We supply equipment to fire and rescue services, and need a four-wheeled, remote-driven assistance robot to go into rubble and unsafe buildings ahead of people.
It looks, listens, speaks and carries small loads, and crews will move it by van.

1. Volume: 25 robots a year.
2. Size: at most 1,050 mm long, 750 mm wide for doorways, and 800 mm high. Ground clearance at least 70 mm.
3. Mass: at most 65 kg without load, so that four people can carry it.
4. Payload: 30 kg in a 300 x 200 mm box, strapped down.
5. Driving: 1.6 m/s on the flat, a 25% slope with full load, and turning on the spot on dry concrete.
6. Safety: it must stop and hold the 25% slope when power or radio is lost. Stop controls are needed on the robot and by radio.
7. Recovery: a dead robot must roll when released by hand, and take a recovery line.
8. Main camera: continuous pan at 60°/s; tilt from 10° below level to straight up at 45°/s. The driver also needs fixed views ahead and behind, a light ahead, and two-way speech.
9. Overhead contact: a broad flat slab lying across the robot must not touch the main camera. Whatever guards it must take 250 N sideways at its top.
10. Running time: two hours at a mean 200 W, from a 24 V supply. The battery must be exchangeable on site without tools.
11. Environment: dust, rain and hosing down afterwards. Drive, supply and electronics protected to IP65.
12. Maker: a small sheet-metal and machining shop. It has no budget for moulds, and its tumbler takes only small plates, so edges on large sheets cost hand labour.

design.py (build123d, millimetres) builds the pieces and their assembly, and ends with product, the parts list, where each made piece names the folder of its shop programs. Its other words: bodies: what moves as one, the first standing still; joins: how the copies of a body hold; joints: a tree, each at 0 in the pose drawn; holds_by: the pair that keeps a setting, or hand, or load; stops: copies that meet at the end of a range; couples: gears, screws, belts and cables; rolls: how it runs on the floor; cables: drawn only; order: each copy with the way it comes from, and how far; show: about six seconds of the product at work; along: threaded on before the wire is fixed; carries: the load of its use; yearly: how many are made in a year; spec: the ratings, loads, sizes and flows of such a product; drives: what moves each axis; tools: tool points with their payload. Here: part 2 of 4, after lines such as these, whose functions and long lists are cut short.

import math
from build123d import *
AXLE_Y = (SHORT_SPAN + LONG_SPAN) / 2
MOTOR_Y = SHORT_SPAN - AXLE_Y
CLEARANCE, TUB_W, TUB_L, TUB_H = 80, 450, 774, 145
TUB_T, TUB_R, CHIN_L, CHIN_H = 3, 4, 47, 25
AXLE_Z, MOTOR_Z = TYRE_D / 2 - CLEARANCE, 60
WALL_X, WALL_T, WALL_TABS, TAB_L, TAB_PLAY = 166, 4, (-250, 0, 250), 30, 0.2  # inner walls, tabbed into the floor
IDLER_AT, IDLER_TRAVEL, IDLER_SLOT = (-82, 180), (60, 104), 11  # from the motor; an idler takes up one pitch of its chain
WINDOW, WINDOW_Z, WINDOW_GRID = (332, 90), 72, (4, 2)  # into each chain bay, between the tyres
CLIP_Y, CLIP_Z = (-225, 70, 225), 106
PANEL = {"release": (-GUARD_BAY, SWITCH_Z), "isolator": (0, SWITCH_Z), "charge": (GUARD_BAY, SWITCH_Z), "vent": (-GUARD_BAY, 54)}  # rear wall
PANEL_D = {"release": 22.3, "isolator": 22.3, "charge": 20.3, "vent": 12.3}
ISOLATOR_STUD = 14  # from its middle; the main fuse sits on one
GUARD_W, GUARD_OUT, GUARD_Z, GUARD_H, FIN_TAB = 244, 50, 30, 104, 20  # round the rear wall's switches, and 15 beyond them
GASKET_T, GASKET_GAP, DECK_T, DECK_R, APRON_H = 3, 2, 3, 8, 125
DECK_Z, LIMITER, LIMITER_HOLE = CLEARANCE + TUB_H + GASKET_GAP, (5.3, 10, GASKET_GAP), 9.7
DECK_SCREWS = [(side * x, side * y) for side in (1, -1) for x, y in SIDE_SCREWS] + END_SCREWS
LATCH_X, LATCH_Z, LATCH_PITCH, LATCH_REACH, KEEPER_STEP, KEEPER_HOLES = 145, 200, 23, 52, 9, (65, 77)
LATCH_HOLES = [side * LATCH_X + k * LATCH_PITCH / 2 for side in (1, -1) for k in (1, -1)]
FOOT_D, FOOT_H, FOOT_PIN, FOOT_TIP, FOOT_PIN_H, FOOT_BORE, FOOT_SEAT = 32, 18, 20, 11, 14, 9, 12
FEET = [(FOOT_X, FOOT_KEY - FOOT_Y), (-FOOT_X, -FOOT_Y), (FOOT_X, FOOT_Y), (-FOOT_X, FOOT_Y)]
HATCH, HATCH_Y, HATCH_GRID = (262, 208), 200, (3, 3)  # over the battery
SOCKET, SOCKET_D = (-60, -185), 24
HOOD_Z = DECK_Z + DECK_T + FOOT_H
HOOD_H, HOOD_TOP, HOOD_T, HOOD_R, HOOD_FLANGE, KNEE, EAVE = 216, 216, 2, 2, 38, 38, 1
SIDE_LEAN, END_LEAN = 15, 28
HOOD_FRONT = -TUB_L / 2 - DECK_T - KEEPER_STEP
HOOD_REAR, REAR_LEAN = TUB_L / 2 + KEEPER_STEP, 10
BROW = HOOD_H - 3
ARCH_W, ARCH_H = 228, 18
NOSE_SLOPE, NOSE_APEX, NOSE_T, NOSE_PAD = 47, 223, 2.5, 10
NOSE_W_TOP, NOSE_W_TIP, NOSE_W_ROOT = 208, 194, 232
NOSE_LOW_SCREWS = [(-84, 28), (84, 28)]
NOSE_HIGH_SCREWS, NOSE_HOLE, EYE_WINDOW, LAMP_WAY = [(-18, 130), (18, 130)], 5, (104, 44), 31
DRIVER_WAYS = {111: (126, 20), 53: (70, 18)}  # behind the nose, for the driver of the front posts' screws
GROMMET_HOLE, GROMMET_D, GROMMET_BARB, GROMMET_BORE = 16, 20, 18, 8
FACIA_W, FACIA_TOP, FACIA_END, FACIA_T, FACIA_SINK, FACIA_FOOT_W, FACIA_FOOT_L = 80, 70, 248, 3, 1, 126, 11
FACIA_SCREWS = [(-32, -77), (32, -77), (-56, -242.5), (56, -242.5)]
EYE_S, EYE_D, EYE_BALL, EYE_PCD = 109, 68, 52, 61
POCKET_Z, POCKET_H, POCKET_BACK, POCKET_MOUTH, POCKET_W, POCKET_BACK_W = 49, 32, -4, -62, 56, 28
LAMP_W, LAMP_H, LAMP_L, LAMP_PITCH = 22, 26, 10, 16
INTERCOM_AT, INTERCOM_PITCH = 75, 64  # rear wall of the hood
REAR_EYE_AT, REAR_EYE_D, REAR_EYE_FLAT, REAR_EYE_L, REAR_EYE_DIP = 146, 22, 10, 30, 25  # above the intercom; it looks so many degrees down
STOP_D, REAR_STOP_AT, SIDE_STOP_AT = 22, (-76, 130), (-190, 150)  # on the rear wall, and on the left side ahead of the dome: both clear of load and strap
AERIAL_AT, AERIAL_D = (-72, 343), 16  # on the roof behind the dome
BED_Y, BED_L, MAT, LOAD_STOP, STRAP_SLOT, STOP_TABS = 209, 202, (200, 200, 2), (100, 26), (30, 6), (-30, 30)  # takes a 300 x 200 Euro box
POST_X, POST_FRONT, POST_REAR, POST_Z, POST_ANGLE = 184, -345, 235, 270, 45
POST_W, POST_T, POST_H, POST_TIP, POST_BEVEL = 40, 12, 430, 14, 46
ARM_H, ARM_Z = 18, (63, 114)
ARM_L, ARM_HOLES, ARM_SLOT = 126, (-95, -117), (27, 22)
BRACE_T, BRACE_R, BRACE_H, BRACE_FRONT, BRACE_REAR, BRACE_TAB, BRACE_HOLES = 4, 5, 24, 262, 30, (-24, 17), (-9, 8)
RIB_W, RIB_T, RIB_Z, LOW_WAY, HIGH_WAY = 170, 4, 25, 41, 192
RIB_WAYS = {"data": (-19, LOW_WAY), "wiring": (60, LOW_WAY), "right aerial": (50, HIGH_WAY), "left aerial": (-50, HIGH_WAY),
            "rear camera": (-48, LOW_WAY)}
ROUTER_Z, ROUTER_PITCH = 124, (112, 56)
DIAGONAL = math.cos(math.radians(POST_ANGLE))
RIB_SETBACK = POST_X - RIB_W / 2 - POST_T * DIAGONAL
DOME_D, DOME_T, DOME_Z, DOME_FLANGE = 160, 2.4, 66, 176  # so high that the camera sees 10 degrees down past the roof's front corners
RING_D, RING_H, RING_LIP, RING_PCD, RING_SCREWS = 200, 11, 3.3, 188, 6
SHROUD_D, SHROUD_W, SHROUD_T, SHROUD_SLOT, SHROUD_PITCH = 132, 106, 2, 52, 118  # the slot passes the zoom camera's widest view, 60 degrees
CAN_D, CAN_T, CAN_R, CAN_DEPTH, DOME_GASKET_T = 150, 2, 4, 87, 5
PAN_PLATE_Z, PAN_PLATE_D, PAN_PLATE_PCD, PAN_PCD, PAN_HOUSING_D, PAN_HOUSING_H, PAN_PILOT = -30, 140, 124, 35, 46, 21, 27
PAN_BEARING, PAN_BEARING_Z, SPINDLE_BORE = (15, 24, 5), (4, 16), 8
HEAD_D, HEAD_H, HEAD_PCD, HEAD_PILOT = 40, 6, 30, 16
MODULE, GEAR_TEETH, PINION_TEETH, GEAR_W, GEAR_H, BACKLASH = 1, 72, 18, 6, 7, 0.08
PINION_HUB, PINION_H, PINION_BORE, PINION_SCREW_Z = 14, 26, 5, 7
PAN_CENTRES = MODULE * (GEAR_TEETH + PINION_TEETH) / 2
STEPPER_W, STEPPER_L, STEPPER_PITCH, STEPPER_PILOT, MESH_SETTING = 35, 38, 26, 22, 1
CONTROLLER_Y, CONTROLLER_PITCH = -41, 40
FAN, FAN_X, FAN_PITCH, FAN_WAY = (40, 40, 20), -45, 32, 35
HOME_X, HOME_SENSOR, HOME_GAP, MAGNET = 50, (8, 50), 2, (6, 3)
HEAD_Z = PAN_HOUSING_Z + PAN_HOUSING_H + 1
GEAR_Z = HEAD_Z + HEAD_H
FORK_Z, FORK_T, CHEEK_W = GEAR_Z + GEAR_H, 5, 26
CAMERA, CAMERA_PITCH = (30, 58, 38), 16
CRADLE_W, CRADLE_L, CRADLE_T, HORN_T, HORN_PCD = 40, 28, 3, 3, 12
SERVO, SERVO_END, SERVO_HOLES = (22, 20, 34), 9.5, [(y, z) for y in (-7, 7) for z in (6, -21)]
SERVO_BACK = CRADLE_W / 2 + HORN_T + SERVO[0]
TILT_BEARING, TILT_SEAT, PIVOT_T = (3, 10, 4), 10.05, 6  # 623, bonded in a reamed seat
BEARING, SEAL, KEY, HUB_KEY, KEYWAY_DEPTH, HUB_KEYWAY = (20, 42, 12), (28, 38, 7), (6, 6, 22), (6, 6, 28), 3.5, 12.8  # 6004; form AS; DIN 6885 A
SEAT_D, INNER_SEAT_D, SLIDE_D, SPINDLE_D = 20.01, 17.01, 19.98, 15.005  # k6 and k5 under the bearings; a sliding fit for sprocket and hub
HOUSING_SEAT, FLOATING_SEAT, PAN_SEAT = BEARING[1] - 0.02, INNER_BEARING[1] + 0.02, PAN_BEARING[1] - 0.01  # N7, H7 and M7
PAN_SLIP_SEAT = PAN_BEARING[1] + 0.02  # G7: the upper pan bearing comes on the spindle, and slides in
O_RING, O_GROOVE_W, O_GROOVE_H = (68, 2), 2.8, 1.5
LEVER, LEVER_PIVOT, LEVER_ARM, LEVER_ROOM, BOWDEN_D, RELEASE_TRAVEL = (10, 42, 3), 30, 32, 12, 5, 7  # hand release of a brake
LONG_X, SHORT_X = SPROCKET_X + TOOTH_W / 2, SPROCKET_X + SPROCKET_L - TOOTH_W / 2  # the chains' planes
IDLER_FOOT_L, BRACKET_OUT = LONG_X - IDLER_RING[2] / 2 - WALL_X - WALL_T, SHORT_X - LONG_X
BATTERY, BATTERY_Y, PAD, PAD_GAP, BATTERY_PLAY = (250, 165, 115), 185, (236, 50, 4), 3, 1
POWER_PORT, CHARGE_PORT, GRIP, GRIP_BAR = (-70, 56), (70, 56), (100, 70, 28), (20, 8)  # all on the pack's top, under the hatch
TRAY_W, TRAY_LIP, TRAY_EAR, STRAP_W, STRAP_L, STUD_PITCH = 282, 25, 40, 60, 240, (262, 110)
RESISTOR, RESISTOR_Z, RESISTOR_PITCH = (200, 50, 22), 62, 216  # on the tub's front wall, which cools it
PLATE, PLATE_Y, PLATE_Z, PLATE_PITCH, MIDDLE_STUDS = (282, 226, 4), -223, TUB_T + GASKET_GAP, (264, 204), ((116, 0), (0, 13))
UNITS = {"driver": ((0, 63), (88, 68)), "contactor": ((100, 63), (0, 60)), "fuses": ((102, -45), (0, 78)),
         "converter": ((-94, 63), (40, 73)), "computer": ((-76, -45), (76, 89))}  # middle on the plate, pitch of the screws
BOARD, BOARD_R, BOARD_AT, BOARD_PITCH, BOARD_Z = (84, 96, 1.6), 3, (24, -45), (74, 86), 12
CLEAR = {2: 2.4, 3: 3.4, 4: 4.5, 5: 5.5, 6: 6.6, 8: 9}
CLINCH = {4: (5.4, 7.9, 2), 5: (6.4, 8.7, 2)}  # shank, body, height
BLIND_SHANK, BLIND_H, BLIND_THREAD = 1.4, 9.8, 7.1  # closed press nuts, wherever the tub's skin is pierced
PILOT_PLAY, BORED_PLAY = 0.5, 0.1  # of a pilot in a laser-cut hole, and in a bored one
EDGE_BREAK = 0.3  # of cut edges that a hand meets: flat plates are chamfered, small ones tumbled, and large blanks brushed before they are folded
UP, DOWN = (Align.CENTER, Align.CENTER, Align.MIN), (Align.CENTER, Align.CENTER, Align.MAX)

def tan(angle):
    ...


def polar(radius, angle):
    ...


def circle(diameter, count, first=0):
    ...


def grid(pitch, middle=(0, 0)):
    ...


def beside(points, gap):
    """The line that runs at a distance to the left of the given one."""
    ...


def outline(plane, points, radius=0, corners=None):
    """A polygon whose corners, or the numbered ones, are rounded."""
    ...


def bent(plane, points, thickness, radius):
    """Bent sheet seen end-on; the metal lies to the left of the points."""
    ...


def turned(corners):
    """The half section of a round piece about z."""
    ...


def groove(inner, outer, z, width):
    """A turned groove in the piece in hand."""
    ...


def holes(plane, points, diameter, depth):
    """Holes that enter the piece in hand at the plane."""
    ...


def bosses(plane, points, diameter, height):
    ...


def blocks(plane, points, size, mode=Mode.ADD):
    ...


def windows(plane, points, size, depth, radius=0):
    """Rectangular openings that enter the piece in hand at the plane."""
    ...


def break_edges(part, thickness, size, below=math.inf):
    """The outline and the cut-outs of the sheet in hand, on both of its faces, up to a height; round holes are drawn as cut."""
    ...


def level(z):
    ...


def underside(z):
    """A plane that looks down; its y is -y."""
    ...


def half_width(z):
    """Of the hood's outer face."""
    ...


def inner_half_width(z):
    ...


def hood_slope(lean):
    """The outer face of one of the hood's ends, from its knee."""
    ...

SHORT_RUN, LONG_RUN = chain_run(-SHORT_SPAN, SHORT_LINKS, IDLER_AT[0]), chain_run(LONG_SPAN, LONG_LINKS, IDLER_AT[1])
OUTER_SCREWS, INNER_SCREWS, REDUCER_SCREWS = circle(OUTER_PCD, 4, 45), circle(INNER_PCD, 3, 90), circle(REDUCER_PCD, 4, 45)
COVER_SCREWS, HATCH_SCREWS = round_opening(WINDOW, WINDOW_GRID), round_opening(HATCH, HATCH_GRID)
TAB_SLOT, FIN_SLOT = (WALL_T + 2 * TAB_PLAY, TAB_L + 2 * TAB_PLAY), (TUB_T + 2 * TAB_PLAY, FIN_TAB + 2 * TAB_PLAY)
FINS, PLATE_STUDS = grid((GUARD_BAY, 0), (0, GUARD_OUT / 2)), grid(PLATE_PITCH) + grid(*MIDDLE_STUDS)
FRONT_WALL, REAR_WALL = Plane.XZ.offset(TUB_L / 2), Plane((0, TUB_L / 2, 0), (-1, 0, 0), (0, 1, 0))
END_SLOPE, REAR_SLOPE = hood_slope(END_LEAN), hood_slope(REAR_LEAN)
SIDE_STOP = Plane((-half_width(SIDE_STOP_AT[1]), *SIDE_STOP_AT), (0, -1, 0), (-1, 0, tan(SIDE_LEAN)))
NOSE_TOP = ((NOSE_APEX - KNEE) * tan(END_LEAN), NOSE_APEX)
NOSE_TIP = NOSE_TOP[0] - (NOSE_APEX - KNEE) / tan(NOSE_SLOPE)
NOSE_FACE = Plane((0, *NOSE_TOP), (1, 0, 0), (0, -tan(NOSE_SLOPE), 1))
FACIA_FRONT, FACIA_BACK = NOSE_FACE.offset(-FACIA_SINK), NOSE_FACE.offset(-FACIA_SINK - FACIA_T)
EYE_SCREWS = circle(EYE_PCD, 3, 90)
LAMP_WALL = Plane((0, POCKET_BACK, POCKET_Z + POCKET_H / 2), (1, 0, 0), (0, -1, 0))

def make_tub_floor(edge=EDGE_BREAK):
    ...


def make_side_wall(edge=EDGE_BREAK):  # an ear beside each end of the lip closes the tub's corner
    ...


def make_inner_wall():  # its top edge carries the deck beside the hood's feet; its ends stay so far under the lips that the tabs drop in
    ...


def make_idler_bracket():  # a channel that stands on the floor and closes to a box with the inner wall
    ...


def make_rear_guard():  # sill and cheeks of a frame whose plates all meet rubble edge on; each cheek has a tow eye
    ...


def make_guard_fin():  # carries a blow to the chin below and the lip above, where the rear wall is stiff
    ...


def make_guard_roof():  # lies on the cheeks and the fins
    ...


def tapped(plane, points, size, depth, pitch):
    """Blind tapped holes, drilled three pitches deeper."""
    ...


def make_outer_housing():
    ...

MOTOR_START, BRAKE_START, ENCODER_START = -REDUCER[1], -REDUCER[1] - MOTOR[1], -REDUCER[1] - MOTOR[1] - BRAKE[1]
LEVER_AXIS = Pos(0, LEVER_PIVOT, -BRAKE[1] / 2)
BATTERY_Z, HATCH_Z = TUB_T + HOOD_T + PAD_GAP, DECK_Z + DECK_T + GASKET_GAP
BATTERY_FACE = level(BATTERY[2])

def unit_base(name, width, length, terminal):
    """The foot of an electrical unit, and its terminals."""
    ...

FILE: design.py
def make_contactor():
    with BuildPart() as part:
        unit_base("contactor", 40, 76, (8, 8))
        Cylinder(20, 52, align=UP)
    return part.part


def make_fuse_block():
    with BuildPart() as part:
        unit_base("fuses", 48, 90, (12, 10))
        Box(44, 66, 18, align=UP)
        blocks(level(18), [(0, y) for y in (-10, 0, 10)], (19, 5, 10))
    return part.part


def make_converter():
    with BuildPart() as part:
        unit_base("converter", 58, 84, (12, 12))
        Box(58, 62, 20, align=UP)
        blocks(level(20), [(0, y) for y in (-8, 0, 8)], (58, 2, 8))
    return part.part


def make_computer():
    with BuildPart() as part:
        unit_base("computer", 96, 100, (16, 14))
        Box(96, 78, 30, align=UP)
        blocks(level(30), [(x, -11) for x in range(-44, 45, 8)], (2.5, 56, 8))
    return part.part


def make_safety_board():
    with BuildPart() as part:
        with BuildSketch():
            RectangleRounded(*BOARD[:2], BOARD_R)
        extrude(amount=BOARD[2])
        holes(level(BOARD[2]), grid(BOARD_PITCH), 3.2, BOARD[2])
    return part.part


CLIP_EYE = (19, 13)


def make_cable_clip():
    with BuildPart() as part:
        with BuildSketch(Plane.YZ):
            with Locations((-6, 0)):
                Rectangle(CLIP_EYE[0] + 6, 3, align=(Align.MIN, Align.MIN))
            with Locations(CLIP_EYE):
                Circle(CLIP_EYE[1] - 1)
                Circle(CLIP_EYE[1] - 3, mode=Mode.SUBTRACT)
        extrude(amount=6, both=True)
        holes(level(3), [(0, 0)], CLEAR[4], 3)
    return part.part


def make_round(corners):
    with BuildPart() as part:
        revolve(turned(corners))
    return part.part


STOP_BUTTON = [(0, -14), (STOP_D, -14), (STOP_D, 0), (30, 0), (30, 9, 1), (20, 9), (20, 16), (40, 16, 1), (40, 26, 4), (0, 28)]
PLUG_H, OUTLET_Z = 26, 17  # of the battery's angled plugs
BATTERY_PLUG = [(30, 0), (38, 0, 1), (38, PLUG_H, 3), (0, PLUG_H), (0, 10), (30, 10)]
RELEASE_BODY = [(14.1, -40), (22, -40, 1), (22, 0), (30, 0), (30, 5, 1), (10.08, 5), (10.08, RELEASE_TRAVEL - 20), (14.1, RELEASE_TRAVEL - 20)]
RELEASE_KNOB = [(0, -24), (14, -24), (14, -20), (10, -20), (10, 5), (14, 5), (14, 17), (32, 19), (32, 27, 2), (0, 27)]
CHARGE_SOCKET = [(0, -20), (16, -20), (16, -14), (20, -14), (20, 0), (28, 0), (28, 3), (24, 3), (24, 16, 2), (0, 16)]
CHARGE_PLUG = [(16, 0), (30, 0, 1), (30, PLUG_H, 3), (0, PLUG_H), (0, 8), (16, 8)]
VENT = [(4, -10), (12, -10), (12, 0), (17, 0), (17, 7, 1.5), (0, 7), (0, 3), (4, 3)]
DECK_SOCKET = [(0, -20), (20, -20), (20, -14), (SOCKET_D, -14), (SOCKET_D, 0), (32, 0), (32, 3), (22, 3), (22, 13), (0, 13)]
HOOD_PLUG = [(22, 3), (30, 3, 1), (30, 20, 1), (24, 20), (24, 40, 2), (0, 40), (0, 13), (22, 13)]
AERIAL = [(0, -12), (AERIAL_D, -12), (AERIAL_D, 0), (40, 0), (40, 10, 2), (34, 10), (28, 100, 4), (0, 100)]
GLAND = [(6, -8), (12, -8), (12, 0), (17, 0), (17, 3.5), (12, 3.5), (12, 5.5), (16.8, 5.5), (16.8, 22, 2.4), (6, 22)]


def make_stop_contacts():
    with BuildPart() as part:
        Box(40, 30, 42, align=DOWN)
        holes(Plane.XY, [(0, 0)], STOP_D, 12)
    return part.part


def make_isolator():
    with BuildPart() as part:
        Box(52, 52, 32, align=DOWN)
        fillet(part.edges().filter_by(Axis.Z), 8)
        Cylinder(11, 14, align=UP)
        Cylinder(4, 28, align=UP)
        bosses(level(-40), grid((2 * ISOLATOR_STUD, 0)), 16, 8)  # the shoulders on which lug and fuse seat
        bosses(level(-50), grid((2 * ISOLATOR_STUD, 0)), 8, 10)
    return part.part


def make_isolator_knob():  # its quarter turn lies inside the switch
    with BuildPart() as part:
        Cylinder(9, 14, align=UP)
        blocks(level(6), [(0, 0)], (10, 44, 14))
        fillet(part.edges().group_by(Axis.Z)[-1], 2)
        holes(underside(0), [(0, 0)], 8, 10)
    return part.part


def make_grommet(wall):  # its cone leads the barb through the hole
    return make_round([(GROMMET_BORE, -wall - 4, 0.5), (GROMMET_HOLE - 2, -wall - 4), (GROMMET_BARB, -wall - 1), (GROMMET_BARB, -wall), (GROMMET_HOLE, -wall), (GROMMET_HOLE, 0),
                       (GROMMET_D, 0), (GROMMET_D, 2, 1), (GROMMET_BORE, 2, 0.5)])


# The hood

def arm_crossings():
    """Where the posts' arms pass the hood's side: y and z."""
    heights = [POST_Z - HOOD_Z + z for z in ARM_Z]
    return [(y + way * (POST_X - half_width(z) + HOOD_T / 2), z) for y, way in ((POST_FRONT, 1), (POST_REAR, -1)) for z in heights]


RING_HOLES, BED_ENDS = circle(RING_PCD, RING_SCREWS, 30), [BED_Y + end * (BED_L + WALL_T) / 2 for end in (-1, 1)]


def make_hood_shell(edge=EDGE_BREAK):
    foot, slant = half_width(0), math.hypot(1, tan(SIDE_LEAN))
    right = [(foot - HOOD_FLANGE, 0), (foot, 0), (HOOD_TOP / 2, HOOD_H)]
    front, rear = HOOD_FRONT - EAVE, HOOD_REAR + EAVE
    rakes = [(front, (BROW - KNEE) * tan(END_LEAN)), (rear, (KNEE - BROW) * tan(REAR_LEAN))]
    with BuildPart() as part:
        extrude(bent(Plane.XZ.offset(-front), right + [(-x, z) for x, z in right[::-1]], HOOD_T, HOOD_R), rear - front, dir=(0, 1, 0))
        for side in (1, -1):
            face = Plane((side * foot, 0, 0), (0, side, 0), (side, 0, tan(SIDE_LEAN)))
            for y, run in rakes:
                rake = [(y, KNEE), (y + run, BROW), (y + run, HOOD_H + 10), (y, HOOD_H + 10)]
                extrude(outline(face, [(side * a, z * slant) for a, z in rake]), 8, both=True, mode=Mode.SUBTRACT)
            with BuildSketch(face), Locations(*[(side * y, z * slant) for y, z in arm_crossings()]):
                RectangleRounded(*ARM_SLOT, 1.5)
            extrude(amount=-HOOD_T, mode=Mode.SUBTRACT)
        for y, run in rakes:
            blocks(level(BROW), [(0, y + run / 2)], (HOOD_TOP, abs(run), 5), Mode.SUBTRACT)
        holes(level(HOOD_H), [(0, 0)], CAN_D + 2 * CAN_R + 1, HOOD_T)
        holes(SIDE_STOP, [(0, 0)], STOP_D + 0.3, HOOD_T)
        holes(level(HOOD_H), [AERIAL_AT], AERIAL_D + 0.3, HOOD_T)
        windows(level(HOOD_H), [(x, y) for x in STOP_TABS for y in BED_ENDS], TAB_SLOT[::-1], HOOD_T)
        holes(level(HOOD_H), RING_HOLES, CLINCH[4][0], HOOD_T)
        holes(level(HOOD_T), FEET, FOOT_PIN + 2, HOOD_T)
        if edge:
            break_edges(part, HOOD_T, edge)
    return part.part


def make_load_stop():  # an end of the load's bed, with the eye for a 25 mm lashing strap
    width, height = LOAD_STOP
    face = Plane.XZ.offset(WALL_T / 2)
    with BuildPart() as part:
        extrude(outline(Plane.XZ, [(-width / 2, 0), (width / 2, 0), (width / 2, height), (-width / 2, height)], 8, (2, 3)), WALL_T / 2, both=True)
        blocks(face.offset(-WALL_T), [(x, 0) for x in STOP_TABS], (TAB_L, 2 * HOOD_T, WALL_T))
        windows(face, [(0, height / 2)], STRAP_SLOT, WALL_T, 2)
    return part.part


def make_load_mat():
    with BuildPart() as part:
        with BuildSketch():
            RectangleRounded(*MAT[:2], 8)
        extrude(amount=MAT[2])
    return part.part


KEEPER_SCREWS = [(side * LATCH_X, LATCH_Z - HOOD_Z + z) for side in (1, -1) for z in KEEPER_HOLES]


def end_wall(lean):
    """What the hood's front and rear have in common."""
    top, slant = HOOD_H - HOOD_T, math.hypot(1, tan(lean))
    extrude(bent(Plane.YZ, [((top - KNEE) * tan(lean), top), (0, KNEE), (0, HOOD_T)], HOOD_T, HOOD_R), half_width(0), both=True)
    straight = inner_half_width(KNEE + HOOD_R)
    for side in (1, -1):
        upper = [(straight, -4), (straight, 2 * slant), (inner_half_width(top - 2), (top - 2 - KNEE) * slant),
                 (inner_half_width(top) - 2, (top - KNEE) * slant), (TUB_W, (top - KNEE) * slant), (TUB_W, -4)]
        extrude(outline(hood_slope(lean), [(side * x, s) for x, s in upper]), 4, both=True, mode=Mode.SUBTRACT)
        lower = [(straight, KNEE), (straight, KNEE - 6), (inner_half_width(KNEE - 7), KNEE - 7), (inner_half_width(HOOD_T + 3), HOOD_T + 3),
                 (inner_half_width(HOOD_T) - 3, HOOD_T), (TUB_W, HOOD_T), (TUB_W, KNEE)]
        extrude(outline(Plane.XZ, [(side * x, z) for x, z in lower]), 4, both=True, mode=Mode.SUBTRACT)
    holes(Plane.XZ, KEEPER_SCREWS, CLINCH[4][0], HOOD_T)


def make_hood_front():
    with BuildPart() as part:
        end_wall(END_LEAN)
        with BuildSketch(Plane.XZ):
            RectangleRounded(ARCH_W, 2 * ARCH_H, 4)
        extrude(amount=-HOOD_T, mode=Mode.SUBTRACT)
        holes(Plane.XZ, NOSE_LOW_SCREWS, CLINCH[4][0], HOOD_T)
        holes(END_SLOPE, NOSE_HIGH_SCREWS, CLINCH[4][0], HOOD_T)
        holes(END_SLOPE, [(0, EYE_WINDOW[0])], EYE_WINDOW[1], HOOD_T)
        holes(END_SLOPE, [(0, LAMP_WAY)], GROMMET_HOLE, HOOD_T)
        for s, size in DRIVER_WAYS.items():
            windows(END_SLOPE, [(0, s)], size, HOOD_T, 6)
    return part.part


INTERCOM_SCREWS = grid((INTERCOM_PITCH, INTERCOM_PITCH), (0, INTERCOM_AT))


def flatted(plane, play):
    """The rear camera's barrel, whose flat keeps its picture upright."""
    with BuildSketch(plane) as sketch:
        Circle(REAR_EYE_D / 2 + play)
        with Locations((0, REAR_EYE_FLAT + play)):
            Rectangle(REAR_EYE_D, REAR_EYE_D, align=(Align.CENTER, Align.MIN), mode=Mode.SUBTRACT)
    return sketch.sketch


def make_hood_rear(edge=EDGE_BREAK):
    with BuildPart() as part:
        end_wall(REAR_LEAN)
        holes(REAR_SLOPE, INTERCOM_SCREWS, CLEAR[4], HOOD_T)
        holes(REAR_SLOPE, [REAR_STOP_AT], STOP_D + 0.3, HOOD_T)
        extrude(flatted(REAR_SLOPE.shift_origin(REAR_SLOPE.from_local_coords((0, REAR_EYE_AT))), 0.15), -HOOD_T, mode=Mode.SUBTRACT)
        with BuildSketch(REAR_SLOPE), Locations((0, INTERCOM_AT)), GridLocations(0, 8, 1, 6):
            SlotOverall(48, 4)
        extrude(amount=-HOOD_T, mode=Mode.SUBTRACT)
        if edge:
            break_edges(part, HOOD_T, edge)
    return part.part


def rib_wing(side):
    """The face of a rib on which a post's arms lie; x runs inward on the right and outward on the left."""
    return Plane((side * RIB_W / 2, 0, 0), (-DIAGONAL, side * DIAGONAL, 0), (side * DIAGONAL, DIAGONAL, 0))


WING_START = POST_T / 2 - (POST_X - RIB_W / 2) / DIAGONAL
WING_HOLES = [(u - WING_START, POST_Z - HOOD_Z + z) for z in ARM_Z for u in ARM_HOLES]
ROUTER_SCREWS = grid(ROUTER_PITCH, (0, ROUTER_Z))
RIB_FACE = Plane((0, 0, 0), (-1, 0, 0), (0, 1, 0))


def make_hood_rib():
    top, far = HOOD_H - HOOD_T, half_width(0) - RIB_W / 2
    reach = lambda z: (inner_half_width(z) - RIB_W / 2) / DIAGONAL
    with BuildPart() as part:
        extrude(bent(level(RIB_Z), [(RIB_W / 2 + far, -far), (RIB_W / 2, 0), (-RIB_W / 2, 0), (-RIB_W / 2 - far, -far)], RIB_T, TUB_R), top - RIB_Z, dir=(0, 0, 1))
        for side in (1, -1):
            edge = [(reach(RIB_Z), RIB_Z), (reach(top - 3), top - 3), (reach(top) - 4, top), (2 * far, top), (2 * far, RIB_Z)]
            extrude(outline(rib_wing(side), [(-side * u, z) for u, z in edge]), RIB_T + 1, both=True, mode=Mode.SUBTRACT)
            holes(rib_wing(side), [(-side * u, z) for u, z in WING_HOLES], CLEAR[5], RIB_T)
        holes(RIB_FACE, ROUTER_SCREWS, CLINCH[4][0], RIB_T)
        holes(RIB_FACE, RIB_WAYS.values(), GROMMET_HOLE, RIB_T)
    return part.part


ARM_SCREWS = [(u, z) for z in ARM_Z for u in ARM_HOLES]


def make_post(brace_z):
    half = POST_W / 2
    arms = [p for z in ARM_Z[::-1] for p in ((-half, z + ARM_H / 2), (-ARM_L, z + ARM_H / 2), (-ARM_L, z - ARM_H / 2), (-half, z - ARM_H / 2))]
    with BuildPart() as part:
        extrude(outline(Plane.XZ, [(-half, 0), (half, 0), (half, POST_H - POST_BEVEL), (POST_TIP - half, POST_H), (-half, POST_H), *arms], 4), POST_T / 2, both=True)
        holes(Plane.XZ.offset(POST_T / 2), ARM_SCREWS, 5, POST_T)
        holes(Plane.XZ.offset(POST_T / 2), [(u, brace_z) for u in BRACE_HOLES], CLEAR[6], POST_T)  # wide, for the welded hood
    return part.part


def make_front_post():
    return make_post(BRACE_FRONT)


def make_rear_post():
    return make_post(BRACE_REAR)


def on_post(u, y, way):
    """A point of a right-hand post's inner face, in plan, from the posts' line."""
    return (u - POST_T / 2) * DIAGONAL, y + way * (u + POST_T / 2) * DIAGONAL


def make_right_brace(edge=EDGE_BREAK):
    plan = [*[on_post(u, POST_FRONT, -1) for u in BRACE_TAB[::-1]], *[on_post(u, POST_REAR, 1) for u in BRACE_TAB]]
    middle = [(POST_FRONT - POST_W, BRACE_FRONT), (plan[1][1] + BRACE_H / 2, BRACE_FRONT), (plan[2][1] - BRACE_H / 2, BRACE_REAR), (POST_REAR + POST_W, BRACE_REAR)]
    with BuildPart() as part:
        extrude(bent(Plane.XY, plan, BRACE_T, BRACE_R), POST_H, dir=(0, 0, 1))
        extrude(outline(Plane.YZ, [(y, z - BRACE_H / 2) for y, z in middle] + [(y, z + BRACE_H / 2) for y, z in middle[::-1]]), POST_W, both=True, mode=Mode.INTERSECT)
        for y, way, z in ((POST_FRONT, -1, BRACE_FRONT), (POST_REAR, 1, BRACE_REAR)):
            for u in BRACE_HOLES:
                holes(Plane((*on_post(u, y, way), z), z_dir=(1, -way, 0)), [(0, 0)], CLINCH[5][0], BRACE_T)
        if edge:
            break_edges(part, BRACE_T, edge)
    return part.part


def make_left_brace(edge=EDGE_BREAK):
    with BuildPart() as part:
        add(mirror(make_right_brace(edge), Plane.YZ, mode=Mode.PRIVATE))
    return part.part


def wedge(inset):
    """The nose's outer body, or the room inside it."""
    profile = beside([(0, ARCH_H - inset), (0, KNEE), NOSE_TOP, (NOSE_TIP, KNEE), (NOSE_TIP, ARCH_H - inset)], inset)
    with BuildPart() as body:
        extrude(outline(Plane.YZ, profile), NOSE_W_ROOT, both=True)
        for side in (1, -1):
            top, tip, root = Vector(side * NOSE_W_TOP / 2, *NOSE_TOP), Vector(side * NOSE_W_TIP / 2, NOSE_TIP, KNEE), Vector(side * NOSE_W_ROOT / 2, 0, KNEE)
            split(bisect_by=Plane(top, z_dir=(tip - top).cross(root - top) * side).offset(-inset), keep=Keep.BOTTOM)
        split(bisect_by=level(BROW), keep=Keep.BOTTOM)
    return body.part


def facia_outline(plane, play):
    a, b, step = FACIA_W / 2 + play, FACIA_FOOT_W / 2 + play, FACIA_FOOT_L - FACIA_END + play
    right = [(b, -FACIA_END - play), (b, step), (a, step), (a, play - FACIA_TOP)]
    return outline(plane, right + [(-x, y) for x, y in right[::-1]], 2)


def make_nose():
    with BuildPart() as part:
        add(wedge(0))
        add(wedge(NOSE_T), mode=Mode.SUBTRACT)
        extrude(facia_outline(NOSE_FACE.offset(-1), 3), NOSE_PAD - 1, dir=-NOSE_FACE.z_dir)
        extrude(facia_outline(NOSE_FACE, 0.6), FACIA_SINK + FACIA_T, dir=-NOSE_FACE.z_dir, mode=Mode.SUBTRACT)
        right = [(36, 8 - FACIA_END), (36, -FACIA_TOP - 13), (25, -FACIA_TOP - 13), (25, -FACIA_TOP - 3)]
        extrude(outline(NOSE_FACE, right + [(-x, y) for x, y in right[::-1]], 2), NOSE_PAD, dir=-NOSE_FACE.z_dir, mode=Mode.SUBTRACT)
        holes(FACIA_BACK, FACIA_SCREWS, 4, NOSE_PAD - FACIA_SINK - FACIA_T)
        bosses(Plane.XZ.offset(1), NOSE_LOW_SCREWS, 14, -NOSE_TIP - 2)
        holes(Plane.XZ.offset(-NOSE_TIP), NOSE_LOW_SCREWS, 10, -NOSE_TIP - NOSE_T)
        holes(Plane.XZ.offset(NOSE_T), NOSE_LOW_SCREWS, NOSE_HOLE, NOSE_T)
        holes(END_SLOPE.offset(NOSE_T), NOSE_HIGH_SCREWS, NOSE_HOLE, NOSE_T)
        holes(END_SLOPE.offset(NOSE_T), [(0, EYE_WINDOW[0])], EYE_WINDOW[1], NOSE_T)
        holes(END_SLOPE.offset(NOSE_T), [(0, LAMP_WAY)], GROMMET_D + 4, NOSE_T)
        with BuildSketch(END_SLOPE), Locations((-70, 75), (70, 75)):
            RectangleRounded(52, 120, 10)
        extrude(amount=NOSE_T, mode=Mode.SUBTRACT)
    return part.part


def pocket(wall):
    """The lamp's funnel in the sensor panel."""
    right = [(POCKET_W / 2 + wall, POCKET_MOUTH), (POCKET_BACK_W / 2 + wall, POCKET_BACK + wall)]
    return outline(level(POCKET_Z - wall), right + [(-x, y) for x, y in right[::-1]])


def make_sensor_panel():
    with BuildPart() as part:
        extrude(pocket(NOSE_T), POCKET_H + 2 * NOSE_T, dir=(0, 0, 1))
        split(bisect_by=FACIA_FRONT.offset(-1), keep=Keep.BOTTOM)
        extrude(facia_outline(FACIA_BACK, 0), FACIA_T, dir=NOSE_FACE.z_dir)
        extrude(pocket(0), POCKET_H, dir=(0, 0, 1), mode=Mode.SUBTRACT)
        holes(FACIA_FRONT, [(0, -EYE_S)], EYE_BALL + 1, FACIA_T)
        holes(FACIA_FRONT, FACIA_SCREWS + [(x, y - EYE_S) for x, y in EYE_SCREWS], CLEAR[3], FACIA_T)
        holes(LAMP_WALL, grid((0, LAMP_PITCH)), CLEAR[3], NOSE_T)
        holes(LAMP_WALL, [(0, 0)], 6, NOSE_T)
    return part.part


EYE_SINK = 6
EYE_AHEAD = Plane((0, 0, -EYE_SINK), (1, 0, 0), (0, -1, tan(NOSE_SLOPE - 4)))


def make_drive_camera():
    with BuildPart() as part:
        revolve(turned([(0, 0), (EYE_D, 0), (EYE_D, 6, 2), (0, 6)]))
        with Locations((0, 0, -EYE_SINK)):
            Sphere(EYE_BALL / 2)
        bosses(EYE_AHEAD, [(0, 0)], 20, EYE_BALL / 2 + 4)
        holes(EYE_AHEAD.offset(EYE_BALL / 2 + 4), [(0, 0)], 14, 2)
        holes(underside(0), [(x, -y) for x, y in EYE_SCREWS], 3, 5)
    return part.part


def make_rear_camera():
    ahead = Plane((0, 0, 4), (1, 0, 0), (0, -tan(REAR_LEAN + REAR_EYE_DIP), 1))
    with BuildPart() as part:
        extrude(flatted(Plane.XY, 0), -REAR_EYE_L)
        revolve(turned([(0, 0), (36, 0), (36, 4, 1), (0, 4)]))
        revolve(bullet(15, 4))
        bosses(ahead, [(0, 0)], 14, 17)
        holes(ahead.offset(17), [(0, 0)], 10, 1)
    return part.part


def make_lamp():
    with BuildPart() as part:
        Box(LAMP_W, LAMP_H, LAMP_L, align=UP)
        fillet(part.edges().filter_by(Axis.Z), 2)
        holes(level(LAMP_L), grid((10, 12)), 8, 1)
        holes(underside(0), grid((0, LAMP_PITCH)), 3, 7)
    return part.part


ROUTER, ROUTER_PORTS, ROUTER_AERIALS = (100, 76, 30), (-38, -19, 0, 19, 38), (-40, 40)
RECEIVER_PORTS, RECEIVER_AERIAL = (-12, 36), 20


def make_radio(ports, aerials):  # the router, and the stop's receiver
    with BuildPart() as part:
        Box(*ROUTER, align=UP)
        fillet(part.edges().filter_by(Axis.Z), 4)
        Box(ROUTER_PITCH[0] + 12, ROUTER_PITCH[1] + 12, 3, align=UP)
        holes(level(3), grid(ROUTER_PITCH), CLEAR[4], 3)
        bosses(Plane.XZ.offset(ROUTER[1] / 2), [(x, ROUTER[2] / 2) for x in ports], 14, 8)
        bosses(Plane.XZ.offset(-ROUTER[1] / 2 - 6), [(x, ROUTER[2] / 2) for x in aerials], 8, 6)
    return part.part


def make_intercom():
    with BuildPart() as part:
        Box(INTERCOM_PITCH + 14, INTERCOM_PITCH + 14, 28, align=DOWN)
        fillet(part.edges().filter_by(Axis.Z), 7)
        Cone(12, 30, 8, align=DOWN, mode=Mode.SUBTRACT)
        holes(Plane.XY, grid((INTERCOM_PITCH, INTERCOM_PITCH)), 4, 10)
    return part.part


# The dome and its pan and tilt head

DOME_SEAT = RING_H - RING_LIP - DOME_T
RING = [(DOME_FLANGE + 1, 0, 0.5), (RING_D, 0, 0.5), (RING_D, RING_H, 1), (DOME_D + 1, RING_H, 0.5), (DOME_D + 1, RING_H - RING_LIP), (DOME_FLANGE + 1, RING_H - RING_LIP)]


def make_dome_ring():
    with BuildPart() as part:
        revolve(turned(RING))
        holes(level(RING_H), RING_HOLES, CLEAR[4], RING_H)
    return part.part


def bullet(radius, height):
    """Half the section of a hemisphere on a cylinder."""
    with BuildSketch(Plane.XZ) as sketch:
        with BuildLine():
            Polyline((0, height + radius), (0, 0), (radius, 0), (radius, height))
            RadiusArc((0, height + radius), (radius, height), radius)
        make_face()
    return sketch.sketch


def make_dome():
    with BuildPart() as part:
        revolve(bullet(DOME_D / 2, DOME_Z - DOME_SEAT))
        Cylinder(DOME_FLANGE / 2, DOME_T, align=UP)
        revolve(bullet(DOME_D / 2 - DOME_T, DOME_Z - DOME_SEAT), mode=Mode.SUBTRACT)
    return part.part


def make_dome_gasket():  # closed-cell EPDM, squeezed by a third when the ring seats
    return make_ring(CAN_D + 2 * CAN_R, DOME_FLANGE, DOME_GASKET_T)


PAN_PLATE_SCREWS, PAN_SCREWS, HEAD_SCREWS = circle(PAN_PLATE_PCD, 3, 30), circle(PAN_PCD, 3, 30), circle(HEAD_PCD, 3, 90)
STEPPER_SCREWS, CONTROLLER_SCREWS = grid((STEPPER_PITCH, STEPPER_PITCH), (0, PAN_CENTRES)), grid((CONTROLLER_PITCH, 0), (0, CONTROLLER_Y))


FAN_SCREWS, CAN_FLOOR = grid((FAN_PITCH, FAN_PITCH), (FAN_X, 0)), CAN_T - CAN_DEPTH

CAN = [(DOME_FLANGE / 2, CAN_T), (CAN_D / 2 - CAN_T, CAN_T), (CAN_D / 2 - CAN_T, CAN_FLOOR), (0, CAN_FLOOR)]
CAN_FITTINGS, PILLAR_L = [(0, CONTROLLER_Y), (FAN_X, 0)], PAN_PLATE_Z - CAN_FLOOR  # gland and vent


def make_camera_housing():  # the fan drives the head's heat into it, and its flange passes that on to the roof
    with BuildPart() as part:
        revolve(bent(Plane.XZ, CAN, CAN_T, CAN_R))
        holes(level(CAN_FLOOR), PAN_PLATE_SCREWS, CLEAR[4], CAN_T)
        holes(level(CAN_FLOOR), CAN_FITTINGS, PANEL_D["vent"], CAN_T)
    return part.part


def make_pillar():
    with BuildPart() as part:
        extrude(hexagon(Plane.XY, 10), PILLAR_L)
        for end in (underside(0), level(PILLAR_L)):
            holes(end, [(0, 0)], 4, 10)
    return part.part


def make_fan():  # its rotor and heater are left out
    with BuildPart() as part:
        Box(*FAN, align=DOWN)
        fillet(part.edges().filter_by(Axis.Z), 3)
        holes(Plane.XY, [(0, 0)], FAN[0] - 3, FAN[2])
        Cylinder(9, FAN[2], align=DOWN)
        Box(FAN[0], 3, 3, align=DOWN)
        holes(Plane.XY, grid((FAN_PITCH, FAN_PITCH)), 3, 7)
    return part.part


def make_pan_plate():
    with BuildPart() as part:
        Cylinder(PAN_PLATE_D / 2, TUB_T, align=UP)
        holes(level(TUB_T), [(0, 0)], PAN_PILOT, TUB_T)
        holes(level(TUB_T), [(0, PAN_CENTRES)], STEPPER_PILOT + MESH_SETTING + 0.5, TUB_T)
        with BuildSketch(), Locations(*STEPPER_SCREWS):  # the motor slides to set the mesh
            SlotCenterToCenter(MESH_SETTING, CLEAR[3], rotation=90)
        extrude(amount=TUB_T, mode=Mode.SUBTRACT)
        holes(level(TUB_T), PAN_SCREWS + CONTROLLER_SCREWS + FAN_SCREWS, CLEAR[3], TUB_T)
        holes(level(TUB_T), [(FAN_X, 0)], FAN_WAY, TUB_T)
        holes(level(TUB_T), [(HOME_X, 0)], HOME_SENSOR[0] + 0.4, TUB_T)
        holes(level(TUB_T), PAN_PLATE_SCREWS, CLEAR[4], TUB_T)
    return part.part


PAN_HOUSING = [(PAN_SEAT, -2.5, 0.4), (PAN_PILOT - PILOT_PLAY, -2.5, 0.4), (PAN_PILOT - PILOT_PLAY, 0), (PAN_HOUSING_D, 0, 0.5), (PAN_HOUSING_D, PAN_HOUSING_H, 0.5),
               (PAN_SLIP_SEAT, PAN_HOUSING_H, 0.4), (PAN_SLIP_SEAT, PAN_BEARING_Z[1]), (21, PAN_BEARING_Z[1]),
               (21, PAN_BEARING_Z[0] + PAN_BEARING[2]), (PAN_SEAT, PAN_BEARING_Z[0] + PAN_BEARING[2])]
PAN_TAP = 9


def make_pan_housing():
    with BuildPart() as part:
        revolve(turned(PAN_HOUSING))
        tapped(underside(0), [(x, -y) for x, y in PAN_SCREWS], 3, PAN_TAP, 0.5)
    return part.part


SPINDLE_CLIP, SPINDLE_GROOVE = PAN_BEARING_Z[0] - PAN_HOUSING_H - 1, (14.3, 1.1)  # DIN 471 15
SPINDLE = [(SPINDLE_BORE, SPINDLE_CLIP - 3, 0.4), (SPINDLE_D, SPINDLE_CLIP - 3, 0.5), (SPINDLE_D, -1), (17.5, -1), (17.5, 0), (HEAD_D, 0, 0.5), (HEAD_D, HEAD_H, 0.5),
           (HEAD_PILOT - 0.05, HEAD_H), (HEAD_PILOT - 0.05, HEAD_H + GEAR_H + 3, 0.5), (SPINDLE_BORE, HEAD_H + GEAR_H + 3, 1)]


def make_pan_spindle():
    with BuildPart() as part:
        revolve(turned(SPINDLE))
        groove(SPINDLE_GROOVE[0], HEAD_D, SPINDLE_CLIP, -SPINDLE_GROOVE[1])
        holes(level(HEAD_H), HEAD_SCREWS, 3, HEAD_H)
    return part.part


def involute_teeth(plane, teeth):
    """A spur gear's outline at 20 degrees, with a tooth on +x."""
    pitch = MODULE * teeth / 2
    base, root, tip = pitch * math.cos(math.radians(20)), pitch - 1.25 * MODULE, pitch + MODULE
    involute = lambda r: math.degrees(math.tan(a := math.acos(min(base / r, 1))) - a)
    half = lambda r: 90 / teeth - math.degrees(BACKLASH / 2 / pitch) + involute(pitch) - involute(r)
    radii = [max(base, root), pitch - 0.1 * MODULE, tip]
    with BuildSketch() as tooth:
        with BuildLine():
            for side in (-1, 1):
                ThreePointArc(*[polar(r, side * half(r)) for r in radii])
            Polyline(*[polar(r, side * half(r)) for r, side in ((radii[0], -1), (root - 1, -1), (root - 1, 1), (radii[0], 1))])
            ThreePointArc(*[polar(tip, side * half(tip)) for side in (-1, 0, 1)])
        make_face()
    with BuildSketch(plane) as sketch:
        Circle(root)
        with PolarLocations(0, teeth):
            add(tooth.sketch)
    return sketch.sketch


def make_pan_gear():
    with BuildPart() as part:
        extrude(involute_teeth(Plane.XY, GEAR_TEETH), GEAR_W, dir=(0, 0, 1))
        Cylinder(HEAD_D / 2, GEAR_H, align=UP)
        holes(level(GEAR_H), [(0, 0)], HEAD_PILOT, GEAR_H)
        chamfer(part.edges().filter_by(GeomType.CIRCLE).filter_by(lambda e: abs(e.radius - HEAD_PILOT / 2) < 0.01), 0.4)
        holes(level(GEAR_H), HEAD_SCREWS, CLEAR[3], GEAR_H)
    return part.part


def make_pan_pinion():
    with BuildPart() as part:
        extrude(involute_teeth(level(PINION_H - GEAR_H), PINION_TEETH), GEAR_H, dir=(0, 0, 1))
        Cylinder(PINION_HUB / 2, PINION_H, align=UP)
        holes(level(PINION_H), [(0, 0)], PINION_BORE, PINION_H)
        holes(Plane.YZ.offset(PINION_HUB / 2), [(0, PINION_SCREW_Z)], 3, PINION_HUB / 2)
    return part.part


def make_stepper():
    with BuildPart() as part:
        Box(STEPPER_W, STEPPER_W, STEPPER_L, align=DOWN)
        chamfer(part.edges().filter_by(Axis.Z), 2.5)
        Cylinder(STEPPER_PILOT / 2, 2, align=UP)
        holes(level(2), [(0, 0)], PINION_BORE + 0.08, 22)
        holes(Plane.XY, grid((STEPPER_PITCH, STEPPER_PITCH)), 3, 7)
    return part.part


def make_stepper_shaft():
    with BuildPart() as part:
        revolve(turned([(0, -19.9), (PINION_BORE - 0.02, -19.9), (PINION_BORE - 0.02, 26, 0.4), (0, 26)]))
        blocks(level(8), [(3, 0)], (2, 5, 18), Mode.SUBTRACT)
    return part.part


SLIP_D, SLIP_FLANGE, SLIP_L, SLIP_ROTOR = 44.5, 2.4, 26, 10


def make_slip_ring():
    with BuildPart() as part:
        revolve(turned([(7.9, 0), (SLIP_D, 0), (SLIP_D, -SLIP_FLANGE), (22, -SLIP_FLANGE), (22, -SLIP_L, 1), (0, -SLIP_L), (0, -20), (7.9, -20)]))
        holes(Plane.XY, PAN_SCREWS, CLEAR[5], SLIP_FLANGE)
    return part.part


def make_head_controller():
    with BuildPart() as part:
        Box(CONTROLLER_PITCH + 12, 26, 12, align=DOWN)
        holes(Plane.XY, grid((CONTROLLER_PITCH, 0)), 3, 7)
    return part.part


AXIS_H = DOME_Z - FORK_Z
PIVOT_X = -CRADLE_W / 2 - 1
SHROUD_SCREWS = grid((SHROUD_PITCH, 0))


def make_camera_fork():
    half = CHEEK_W / 2
    with BuildPart() as part:
        Cylinder(SHROUD_D / 2, FORK_T, align=UP)
        cheek = [(-half, 0), (half, 0), (half, AXIS_H + 11), (-half, AXIS_H + 11)]
        extrude(outline(Plane.YZ.offset(SERVO_BACK), cheek, 4, (2, 3)), 3, dir=(1, 0, 0))
        extrude(outline(Plane.YZ.offset(PIVOT_X), cheek, 11, (2, 3)), PIVOT_T, dir=(-1, 0, 0))
        for y in (-half, half - 3):
            extrude(outline(Plane.XZ.offset(-y), [(SERVO_BACK - 18, FORK_T), (SERVO_BACK, FORK_T), (SERVO_BACK, AXIS_H - 27)]), 3, dir=(0, 1, 0))
        holes(Plane.YZ.offset(SERVO_BACK + 3), [(y, AXIS_H + z) for y, z in SERVO_HOLES], CLEAR[2], 3)
        holes(Plane.YZ.offset(PIVOT_X), [(0, AXIS_H)], TILT_SEAT, PIVOT_T)  # right through: the bearing finds its place before the glue sets
        holes(level(FORK_T), [(0, 0)], HEAD_PILOT + 0.5, FORK_T)
        holes(level(FORK_T), HEAD_SCREWS, CLEAR[3], FORK_T)
        holes(level(FORK_T), SHROUD_SCREWS, 4, FORK_T)
        holes(underside(0), [(HOME_X, 0)], MAGNET[0] + 0.3, MAGNET[1])  # the magnet stands over the home sensor when the camera looks ahead
    return part.part


HORN_SCREWS, HORN_SEAT = circle(HORN_PCD, 4), CRADLE_W / 2 - 2.4


def make_camera_cradle():
    floor = -CAMERA[2] / 2
    with BuildPart() as part:
        extrude(outline(Plane.YZ, [(-CRADLE_L / 2, floor - CRADLE_T), (CRADLE_L / 2, floor - CRADLE_T), (CRADLE_L / 2, 12), (-CRADLE_L / 2, 12)], 10, (2, 3)),
                CRADLE_W / 2, both=True)
        blocks(level(floor), [(0, 0)], (CAMERA[0] + 1, CRADLE_L, CAMERA[2]), Mode.SUBTRACT)
        holes(level(floor), grid((0, CAMERA_PITCH)), CLEAR[3], CRADLE_T)
        holes(Plane.YZ.offset(CRADLE_W / 2), HORN_SCREWS, CLEAR[2], CRADLE_W)
        holes(Plane.YZ.offset(HORN_SEAT), HORN_SCREWS, 4.4, CRADLE_W)  # seats for the heads, and the driver's way to them
        holes(Plane.YZ, [(0, 0)], 4, CRADLE_W / 2)
    return part.part


def make_zoom_camera():
    with BuildPart() as part:
        with Locations((0, 5, 0)):
            Box(CAMERA[0], CAMERA[1] - 10, CAMERA[2])
        chamfer(part.edges().filter_by(Axis.Y).group_by(Axis.Z)[-1], 4)
        bosses(Plane.XZ, [(0, 0)], 27, CAMERA[1] / 2 + 8)
        holes(Plane.XZ.offset(CAMERA[1] / 2 + 8), [(0, 0)], 22, 2)
        holes(underside(-CAMERA[2] / 2), grid((0, CAMERA_PITCH)), 3, 7)
    return part.part


def make_servo():
    with BuildPart() as part:
        blocks(level(SERVO_END - SERVO[2]), [(SERVO_BACK - SERVO[0] / 2, 0)], SERVO)
        fillet(part.edges().filter_by(Axis.X), 1.5)
        holes(Plane.YZ.offset(SERVO_BACK), SERVO_HOLES, 2, 7)
        holes(Plane.YZ.offset(SERVO_BACK - SERVO[0] + 8), [(0, 0)], 6.08, 8)
    return part.part


def make_servo_horn():
    with BuildPart() as part:
        bosses(Plane.YZ.offset(CRADLE_W / 2), [(0, 0)], 17, HORN_T - 0.1)
        bosses(Plane.YZ.offset(CRADLE_W / 2), [(0, 0)], 6, HORN_T + 7.9)
        holes(Plane.YZ.offset(CRADLE_W / 2 + HORN_T), HORN_SCREWS, 2, HORN_T)
    return part.part


def make_camera_shroud():
    height = AXIS_H - FORK_T
    with BuildPart() as room:
        revolve(bullet(SHROUD_D / 2 - SHROUD_T, height))
        Box(SHROUD_W - 2 * SHROUD_T, DOME_D, DOME_D, align=UP, mode=Mode.INTERSECT)
    with BuildPart() as part:
        revolve(bullet(SHROUD_D / 2, height))
        Box(SHROUD_W, DOME_D, DOME_D, align=UP, mode=Mode.INTERSECT)
        with BuildSketch():
            SlotCenterToCenter(SHROUD_PITCH, 12)
        extrude(amount=3)
        add(room.part, mode=Mode.SUBTRACT)
        extrude(outline(Plane.YZ, [(18, height - 26), (18, DOME_D), (-DOME_D, DOME_D), (-DOME_D, height - 26)]), SHROUD_SLOT / 2, both=True, mode=Mode.SUBTRACT)
        holes(level(3), SHROUD_SCREWS, CLEAR[3], 3)
    return part.part


# Standard parts

CAP_HEAD = {2: (3.8, 1.5), 3: (5.5, 2.5), 4: (7, 3), 5: (8.5, 4), 8: (13, 6)}  # diameter, key
BUTTON_HEAD = {3: (5.7, 2), 4: (7.6, 2.5), 5: (9.5, 3), 6: (10.5, 4), 8: (14, 5)}


def hexagon(plane, across):
    with BuildSketch(plane) as sketch:
        RegularPolygon(across / 2, 6, major_radius=False)
    return sketch.sketch


def make_cap_screw(size, length):  # ISO 4762
    head, key = CAP_HEAD[size]
    with BuildPart() as part:
        revolve(turned([(0, -length), (size, -length, 0.1 * size), (size, 0), (head, 0), (head, size, 0.08 * size), (0, size)]))
        extrude(hexagon(level(size), key), -0.55 * size, mode=Mode.SUBTRACT)
    return part.part


def make_button_screw(size, length):  # ISO 7380
    (head, key), height = BUTTON_HEAD[size], 0.55 * size
    with BuildPart() as part:
        with BuildSketch(Plane.XZ):
            with BuildLine():
                Polyline((key * 0.65, height), (0, height), (0, -length), (0.4 * size, -length),
                         (size / 2, 0.1 * size - length), (size / 2, 0), (head / 2, 0), (head / 2, 0.15 * height))
                RadiusArc((key * 0.65, height), (head / 2, 0.15 * height), 0.6 * head)
            make_face()
        revolve()
        extrude(hexagon(level(height), key), -0.6 * height, mode=Mode.SUBTRACT)
    return part.part


def make_knurled_screw(size, length):  # DIN 653
    return make_round([(0, -length), (size, -length, 0.1 * size), (size, 0), (4 * size, 0, 0.5), (4 * size, 0.8 * size, 0.5), (0, 0.8 * size)])


def make_set_screw(size, length):  # ISO 4026
    with BuildPart() as part:
        revolve(turned([(0, -length), (size, -length, 0.12 * size), (size, 0), (0, 0)]))
        extrude(hexagon(Plane.XY, size / 2), -0.5 * size, mode=Mode.SUBTRACT)
    return part.part


def make_nut(size, across, height, collar=0):
    with BuildPart() as part:
        extrude(hexagon(Plane.XY, across), height)
        Cylinder(0.46 * across, height + collar, align=UP)
        holes(level(height + collar), [(0, 0)], size, height + collar)
    return part.part


def make_ring(bore, outside, height, start=0):
    return make_round([(bore, start), (outside, start), (outside, start + height), (bore, start + height)])


def make_clinch_nut(size):
    shank, body, height = CLINCH[size]
    return make_round([(size, -0.9), (shank, -0.9), (shank, 0), (body, 0), (body, height), (size, height)])


def make_blind_nut(size):
    shank, body, height = CLINCH[size]
    return make_round([(size, -BLIND_SHANK), (shank, -BLIND_SHANK), (shank, 0), (body, 0), (body, height), (size + 1.1, height),
                       (size + 1.1, BLIND_H, 0.4), (0, BLIND_H), (0, BLIND_H - 1.5), (size, BLIND_H - 1.5)])


def make_stud():
    return make_round([(0, 0), (5, 0), (5, 16, 0.6), (0, 16)])


def make_inner_ring(bearing):
    return make_ring(bearing[0], bearing[0] + 0.32 * (bearing[1] - bearing[0]), bearing[2])


def make_outer_ring(bearing):
    bore = bearing[0] + 0.32 * (bearing[1] - bearing[0]) + 0.6
    return make_round([(bore, 0), (bearing[1], 0, 0.3), (bearing[1], bearing[2], 0.3), (bore, bearing[2])])


def make_circlip(bore, outside, thickness, gap):
    with BuildPart() as part:
        add(make_ring(bore, outside, thickness))
        blocks(Plane.XY, [(outside / 2, 0)], (outside, gap, thickness), Mode.SUBTRACT)
    return part.part


def make_o_ring():
    with BuildPart() as part:
        Torus(sum(O_RING) / 2, O_RING[1] / 2)
    return part.part


# Places

FLIP = Rot(180, 0, 0)
SIDES = [Location(), Rot(0, 0, 180)]  # right, left: the left drive is the right one turned round
TUB, DECK, HOOD = Pos(0, 0, CLEARANCE), Pos(0, 0, DECK_Z), Pos(0, 0, HOOD_Z)
ACROSS = [side * TUB * Plane.YZ.location for side in SIDES]
WHEELS = ["front right wheel", "rear right wheel", "rear left wheel", "front left wheel"]
AXLES = [side * Pos(y, AXLE_Z) for side in ACROSS for y in (-AXLE_Y, AXLE_Y)]
TURNED = [axle * Rot(0, 0, run[2]) for axle, run in zip(AXLES, [SHORT_RUN, LONG_RUN] * 2)]
MOTORS = [side * Pos(MOTOR_Y, MOTOR_Z, WALL_X) for side in ACROSS]
LEVERS, COVERS = [motor * Pos(0, 0, BRAKE_START) * LEVER_AXIS for motor in MOTORS], [side * Pos(0, WINDOW_Z, TUB_W / 2) for side in ACROSS]
PINS = [side * Pos(MOTOR_Y + run[1][0], MOTOR_Z + run[1][1]) for side in ACROSS for run in (SHORT_RUN, LONG_RUN)]
IDLERS = [pin * Pos(0, 0, x) * Rot(0, 0, run[3]) for pin, x, run in zip(PINS, [SHORT_X, LONG_X] * 2, [SHORT_RUN, LONG_RUN] * 2)]
IDLER_SEATS = [pin * Pos(0, 0, WALL_X + out) for pin, out in zip(PINS, (BRACKET_OUT, 0) * 2)]
KEY_SEAT = Plane((BEARING[0] / 2 - KEYWAY_DEPTH, 0, 0), (0, 0, 1), (1, 0, 0)).location
REAR = {name: TUB * REAR_WALL.location * Pos(-x, z) for name, (x, z) in PANEL.items()}
TRAY, SHELF, GUARD = TUB * Pos(0, BATTERY_Y, TUB_T), TUB * Pos(0, PLATE_Y, PLATE_Z), TUB * Pos(0, TUB_L / 2, GUARD_Z)
PACK = TUB * Pos(0, BATTERY_Y, BATTERY_Z)
POWER, CHARGE = (PACK * BATTERY_FACE.location * Pos(*port) for port in (POWER_PORT, CHARGE_PORT))
FUSE, DUMP = REAR["isolator"] * Pos(ISOLATOR_STUD, 0, -TUB_T - 40) * FLIP, TUB * FRONT_WALL.location * Pos(0, RESISTOR_Z) * FLIP
LID = Pos(0, HATCH_Y, HATCH_Z)
UNIT = {name: SHELF * Pos(*middle, PLATE[2]) for name, (middle, pitch) in UNITS.items()}
CARD = SHELF * Pos(*BOARD_AT, BOARD_Z)
CLIPS = [ACROSS[side] * Pos(y, CLIP_Z, WALL_X) * Rot(0, 180, 0) for side, y in ((0, CLIP_Y[1]), (0, CLIP_Y[2]), (1, CLIP_Y[1]), (1, CLIP_Y[0]))]
PLUG = DECK * Pos(*SOCKET, DECK_T)
ENDS = [HOOD * Pos(0, HOOD_FRONT), HOOD * Pos(0, HOOD_REAR) * SIDES[1]]
LATCHES = [end * Plane.XZ.location * Pos(side * LATCH_X, LATCH_Z - HOOD_Z, -KEEPER_STEP) for end in ENDS for side in (1, -1)]
NOSE_SCREWS = [ENDS[0] * face.location * Pos(*p) for face, points in ((Plane.XZ, NOSE_LOW_SCREWS), (END_SLOPE, NOSE_HIGH_SCREWS)) for p in points]
EYE, LAMP, BACK = ENDS[0] * FACIA_FRONT.location * Pos(0, -EYE_S), ENDS[0] * LAMP_WALL.location, ENDS[1] * REAR_SLOPE.location
RIBS = [HOOD * Pos(0, POST_FRONT + RIB_SETBACK), HOOD * Pos(0, POST_REAR - RIB_SETBACK) * SIDES[1]]
GROMMETS = [RIBS[k] * RIB_FACE.location * Pos(*RIB_WAYS[way]) for k, ways in enumerate((("data", "wiring"), RIB_WAYS)) for way in ways]
RADIO, RECEIVER = RIBS[0] * RIB_FACE.location * Pos(0, ROUTER_Z), RIBS[1] * Plane.XZ.location * Pos(0, ROUTER_Z, RIB_T)
POSTS = [Pos(side * POST_X, y, POST_Z) * Rot(0, 0, end * (90 - side * POST_ANGLE)) for y, end in ((POST_FRONT, -1), (POST_REAR, 1)) for side in (1, -1)]
POST_FACES = [post * Plane.XZ.location * (Location() if inward else Rot(0, 180, 0)) * Pos(0, 0, POST_T / 2) for post, inward in zip(POSTS, (1, 0, 0, 1))]
POST_WAYS = (1, -1, -1, 1)
BRACE_SCREWS = [face * Pos(way * u, z) for face, way, z in zip(POST_FACES, POST_WAYS, [BRACE_FRONT] * 2 + [BRACE_REAR] * 2) for u in BRACE_HOLES]
TOP = HOOD * Pos(0, 0, HOOD_H)
PAN_BASE, HEAD, FORK, TILT = TOP * Pos(0, 0, PAN_PLATE_Z), TOP * Pos(0, 0, HEAD_Z), TOP * Pos(0, 0, FORK_Z), TOP * Pos(0, 0, DOME_Z)
STOPS, MAST, REAR_EYE = [BACK * Pos(*REAR_STOP_AT), HOOD * SIDE_STOP.location], TOP * Pos(*AERIAL_AT), BACK * Pos(0, REAR_EYE_AT)
STEPPER, HOME = PAN_BASE * Pos(0, PAN_CENTRES), FORK * Pos(HOME_X, 0, -HOME_GAP)
PINION = TOP * Pos(0, PAN_CENTRES, GEAR_Z + GEAR_W + 0.5 - PINION_H)
SIDEWAYS = TILT * Plane.YZ.location


def spread(places, points, z=0, turn=Location()):
    return [place * Pos(*point, z) * turn for place in places for point in points]


def at(places, z, turn=Location()):
    return spread(places, [(0, 0)], z, turn)


def each(places, piece):
    return [place * piece for place in places]


if __name__ == "__main__":
    assembly = Compound(children=[
        TUB * make_tub_floor(),  # Tub floor-1
        *each([side * TUB for side in SIDES], make_side_wall()),  # Side wall
        *each([side * TUB * Pos(WALL_X, 0) for side in SIDES], make_inner_wall()),  # Inner wall
        *each([side * TUB * Pos(WALL_X + WALL_T, MOTOR_Y + IDLER_AT[0]) for side in SIDES], make_idler_bracket()),  # Idler bracket
        GUARD * make_rear_guard(),  # Rear guard-1
        *each(spread([GUARD], FINS, WALL_T), make_guard_fin()),  # Guard fin
        GUARD * Pos(0, 0, GUARD_H - TUB_T) * make_guard_roof(),  # Guard roof-1
        *each(spread([TUB], DECK_SCREWS, TUB_H - TUB_T, FLIP), make_blind_nut(5)),  # Deck nut
        *each(spread(AXLES, OUTER_SCREWS, TUB_W / 2 - TUB_T, FLIP), make_blind_nut(5)),  # Outer housing nut
        *each(spread(AXLES, INNER_SCREWS, WALL_X + WALL_T), make_clinch_nut(5)),  # Inner housing nut
        *each(spread(COVERS, COVER_SCREWS, -TUB_T, FLIP), make_blind_nut(5)),  # Cover nut
        *each(spread([side * TUB * Plane.XZ.location for side in SIDES], [(x, LATCH_Z - CLEARANCE) for x in LATCH_HOLES], TUB_L / 2 - TUB_T, FLIP), make_blind_nut(4)),  # Latch nut
        *each(spread([SHELF], PLATE_STUDS, -PLATE_Z), make_stud()),  # Plate stud
        *each(spread([TUB], grid(STUD_PITCH, (0, BATTERY_Y))), make_stud()),  # Battery stud
        *each(spread([DUMP], grid((RESISTOR_PITCH, 0))), make_stud()),  # Resistor stud

        *each(at(AXLES, TUB_W / 2), make_outer_housing()),  # Outer housing
        *each(at(AXLES, TUB_W / 2 + O_GROOVE_H / 2), make_o_ring()),  # Housing O-ring
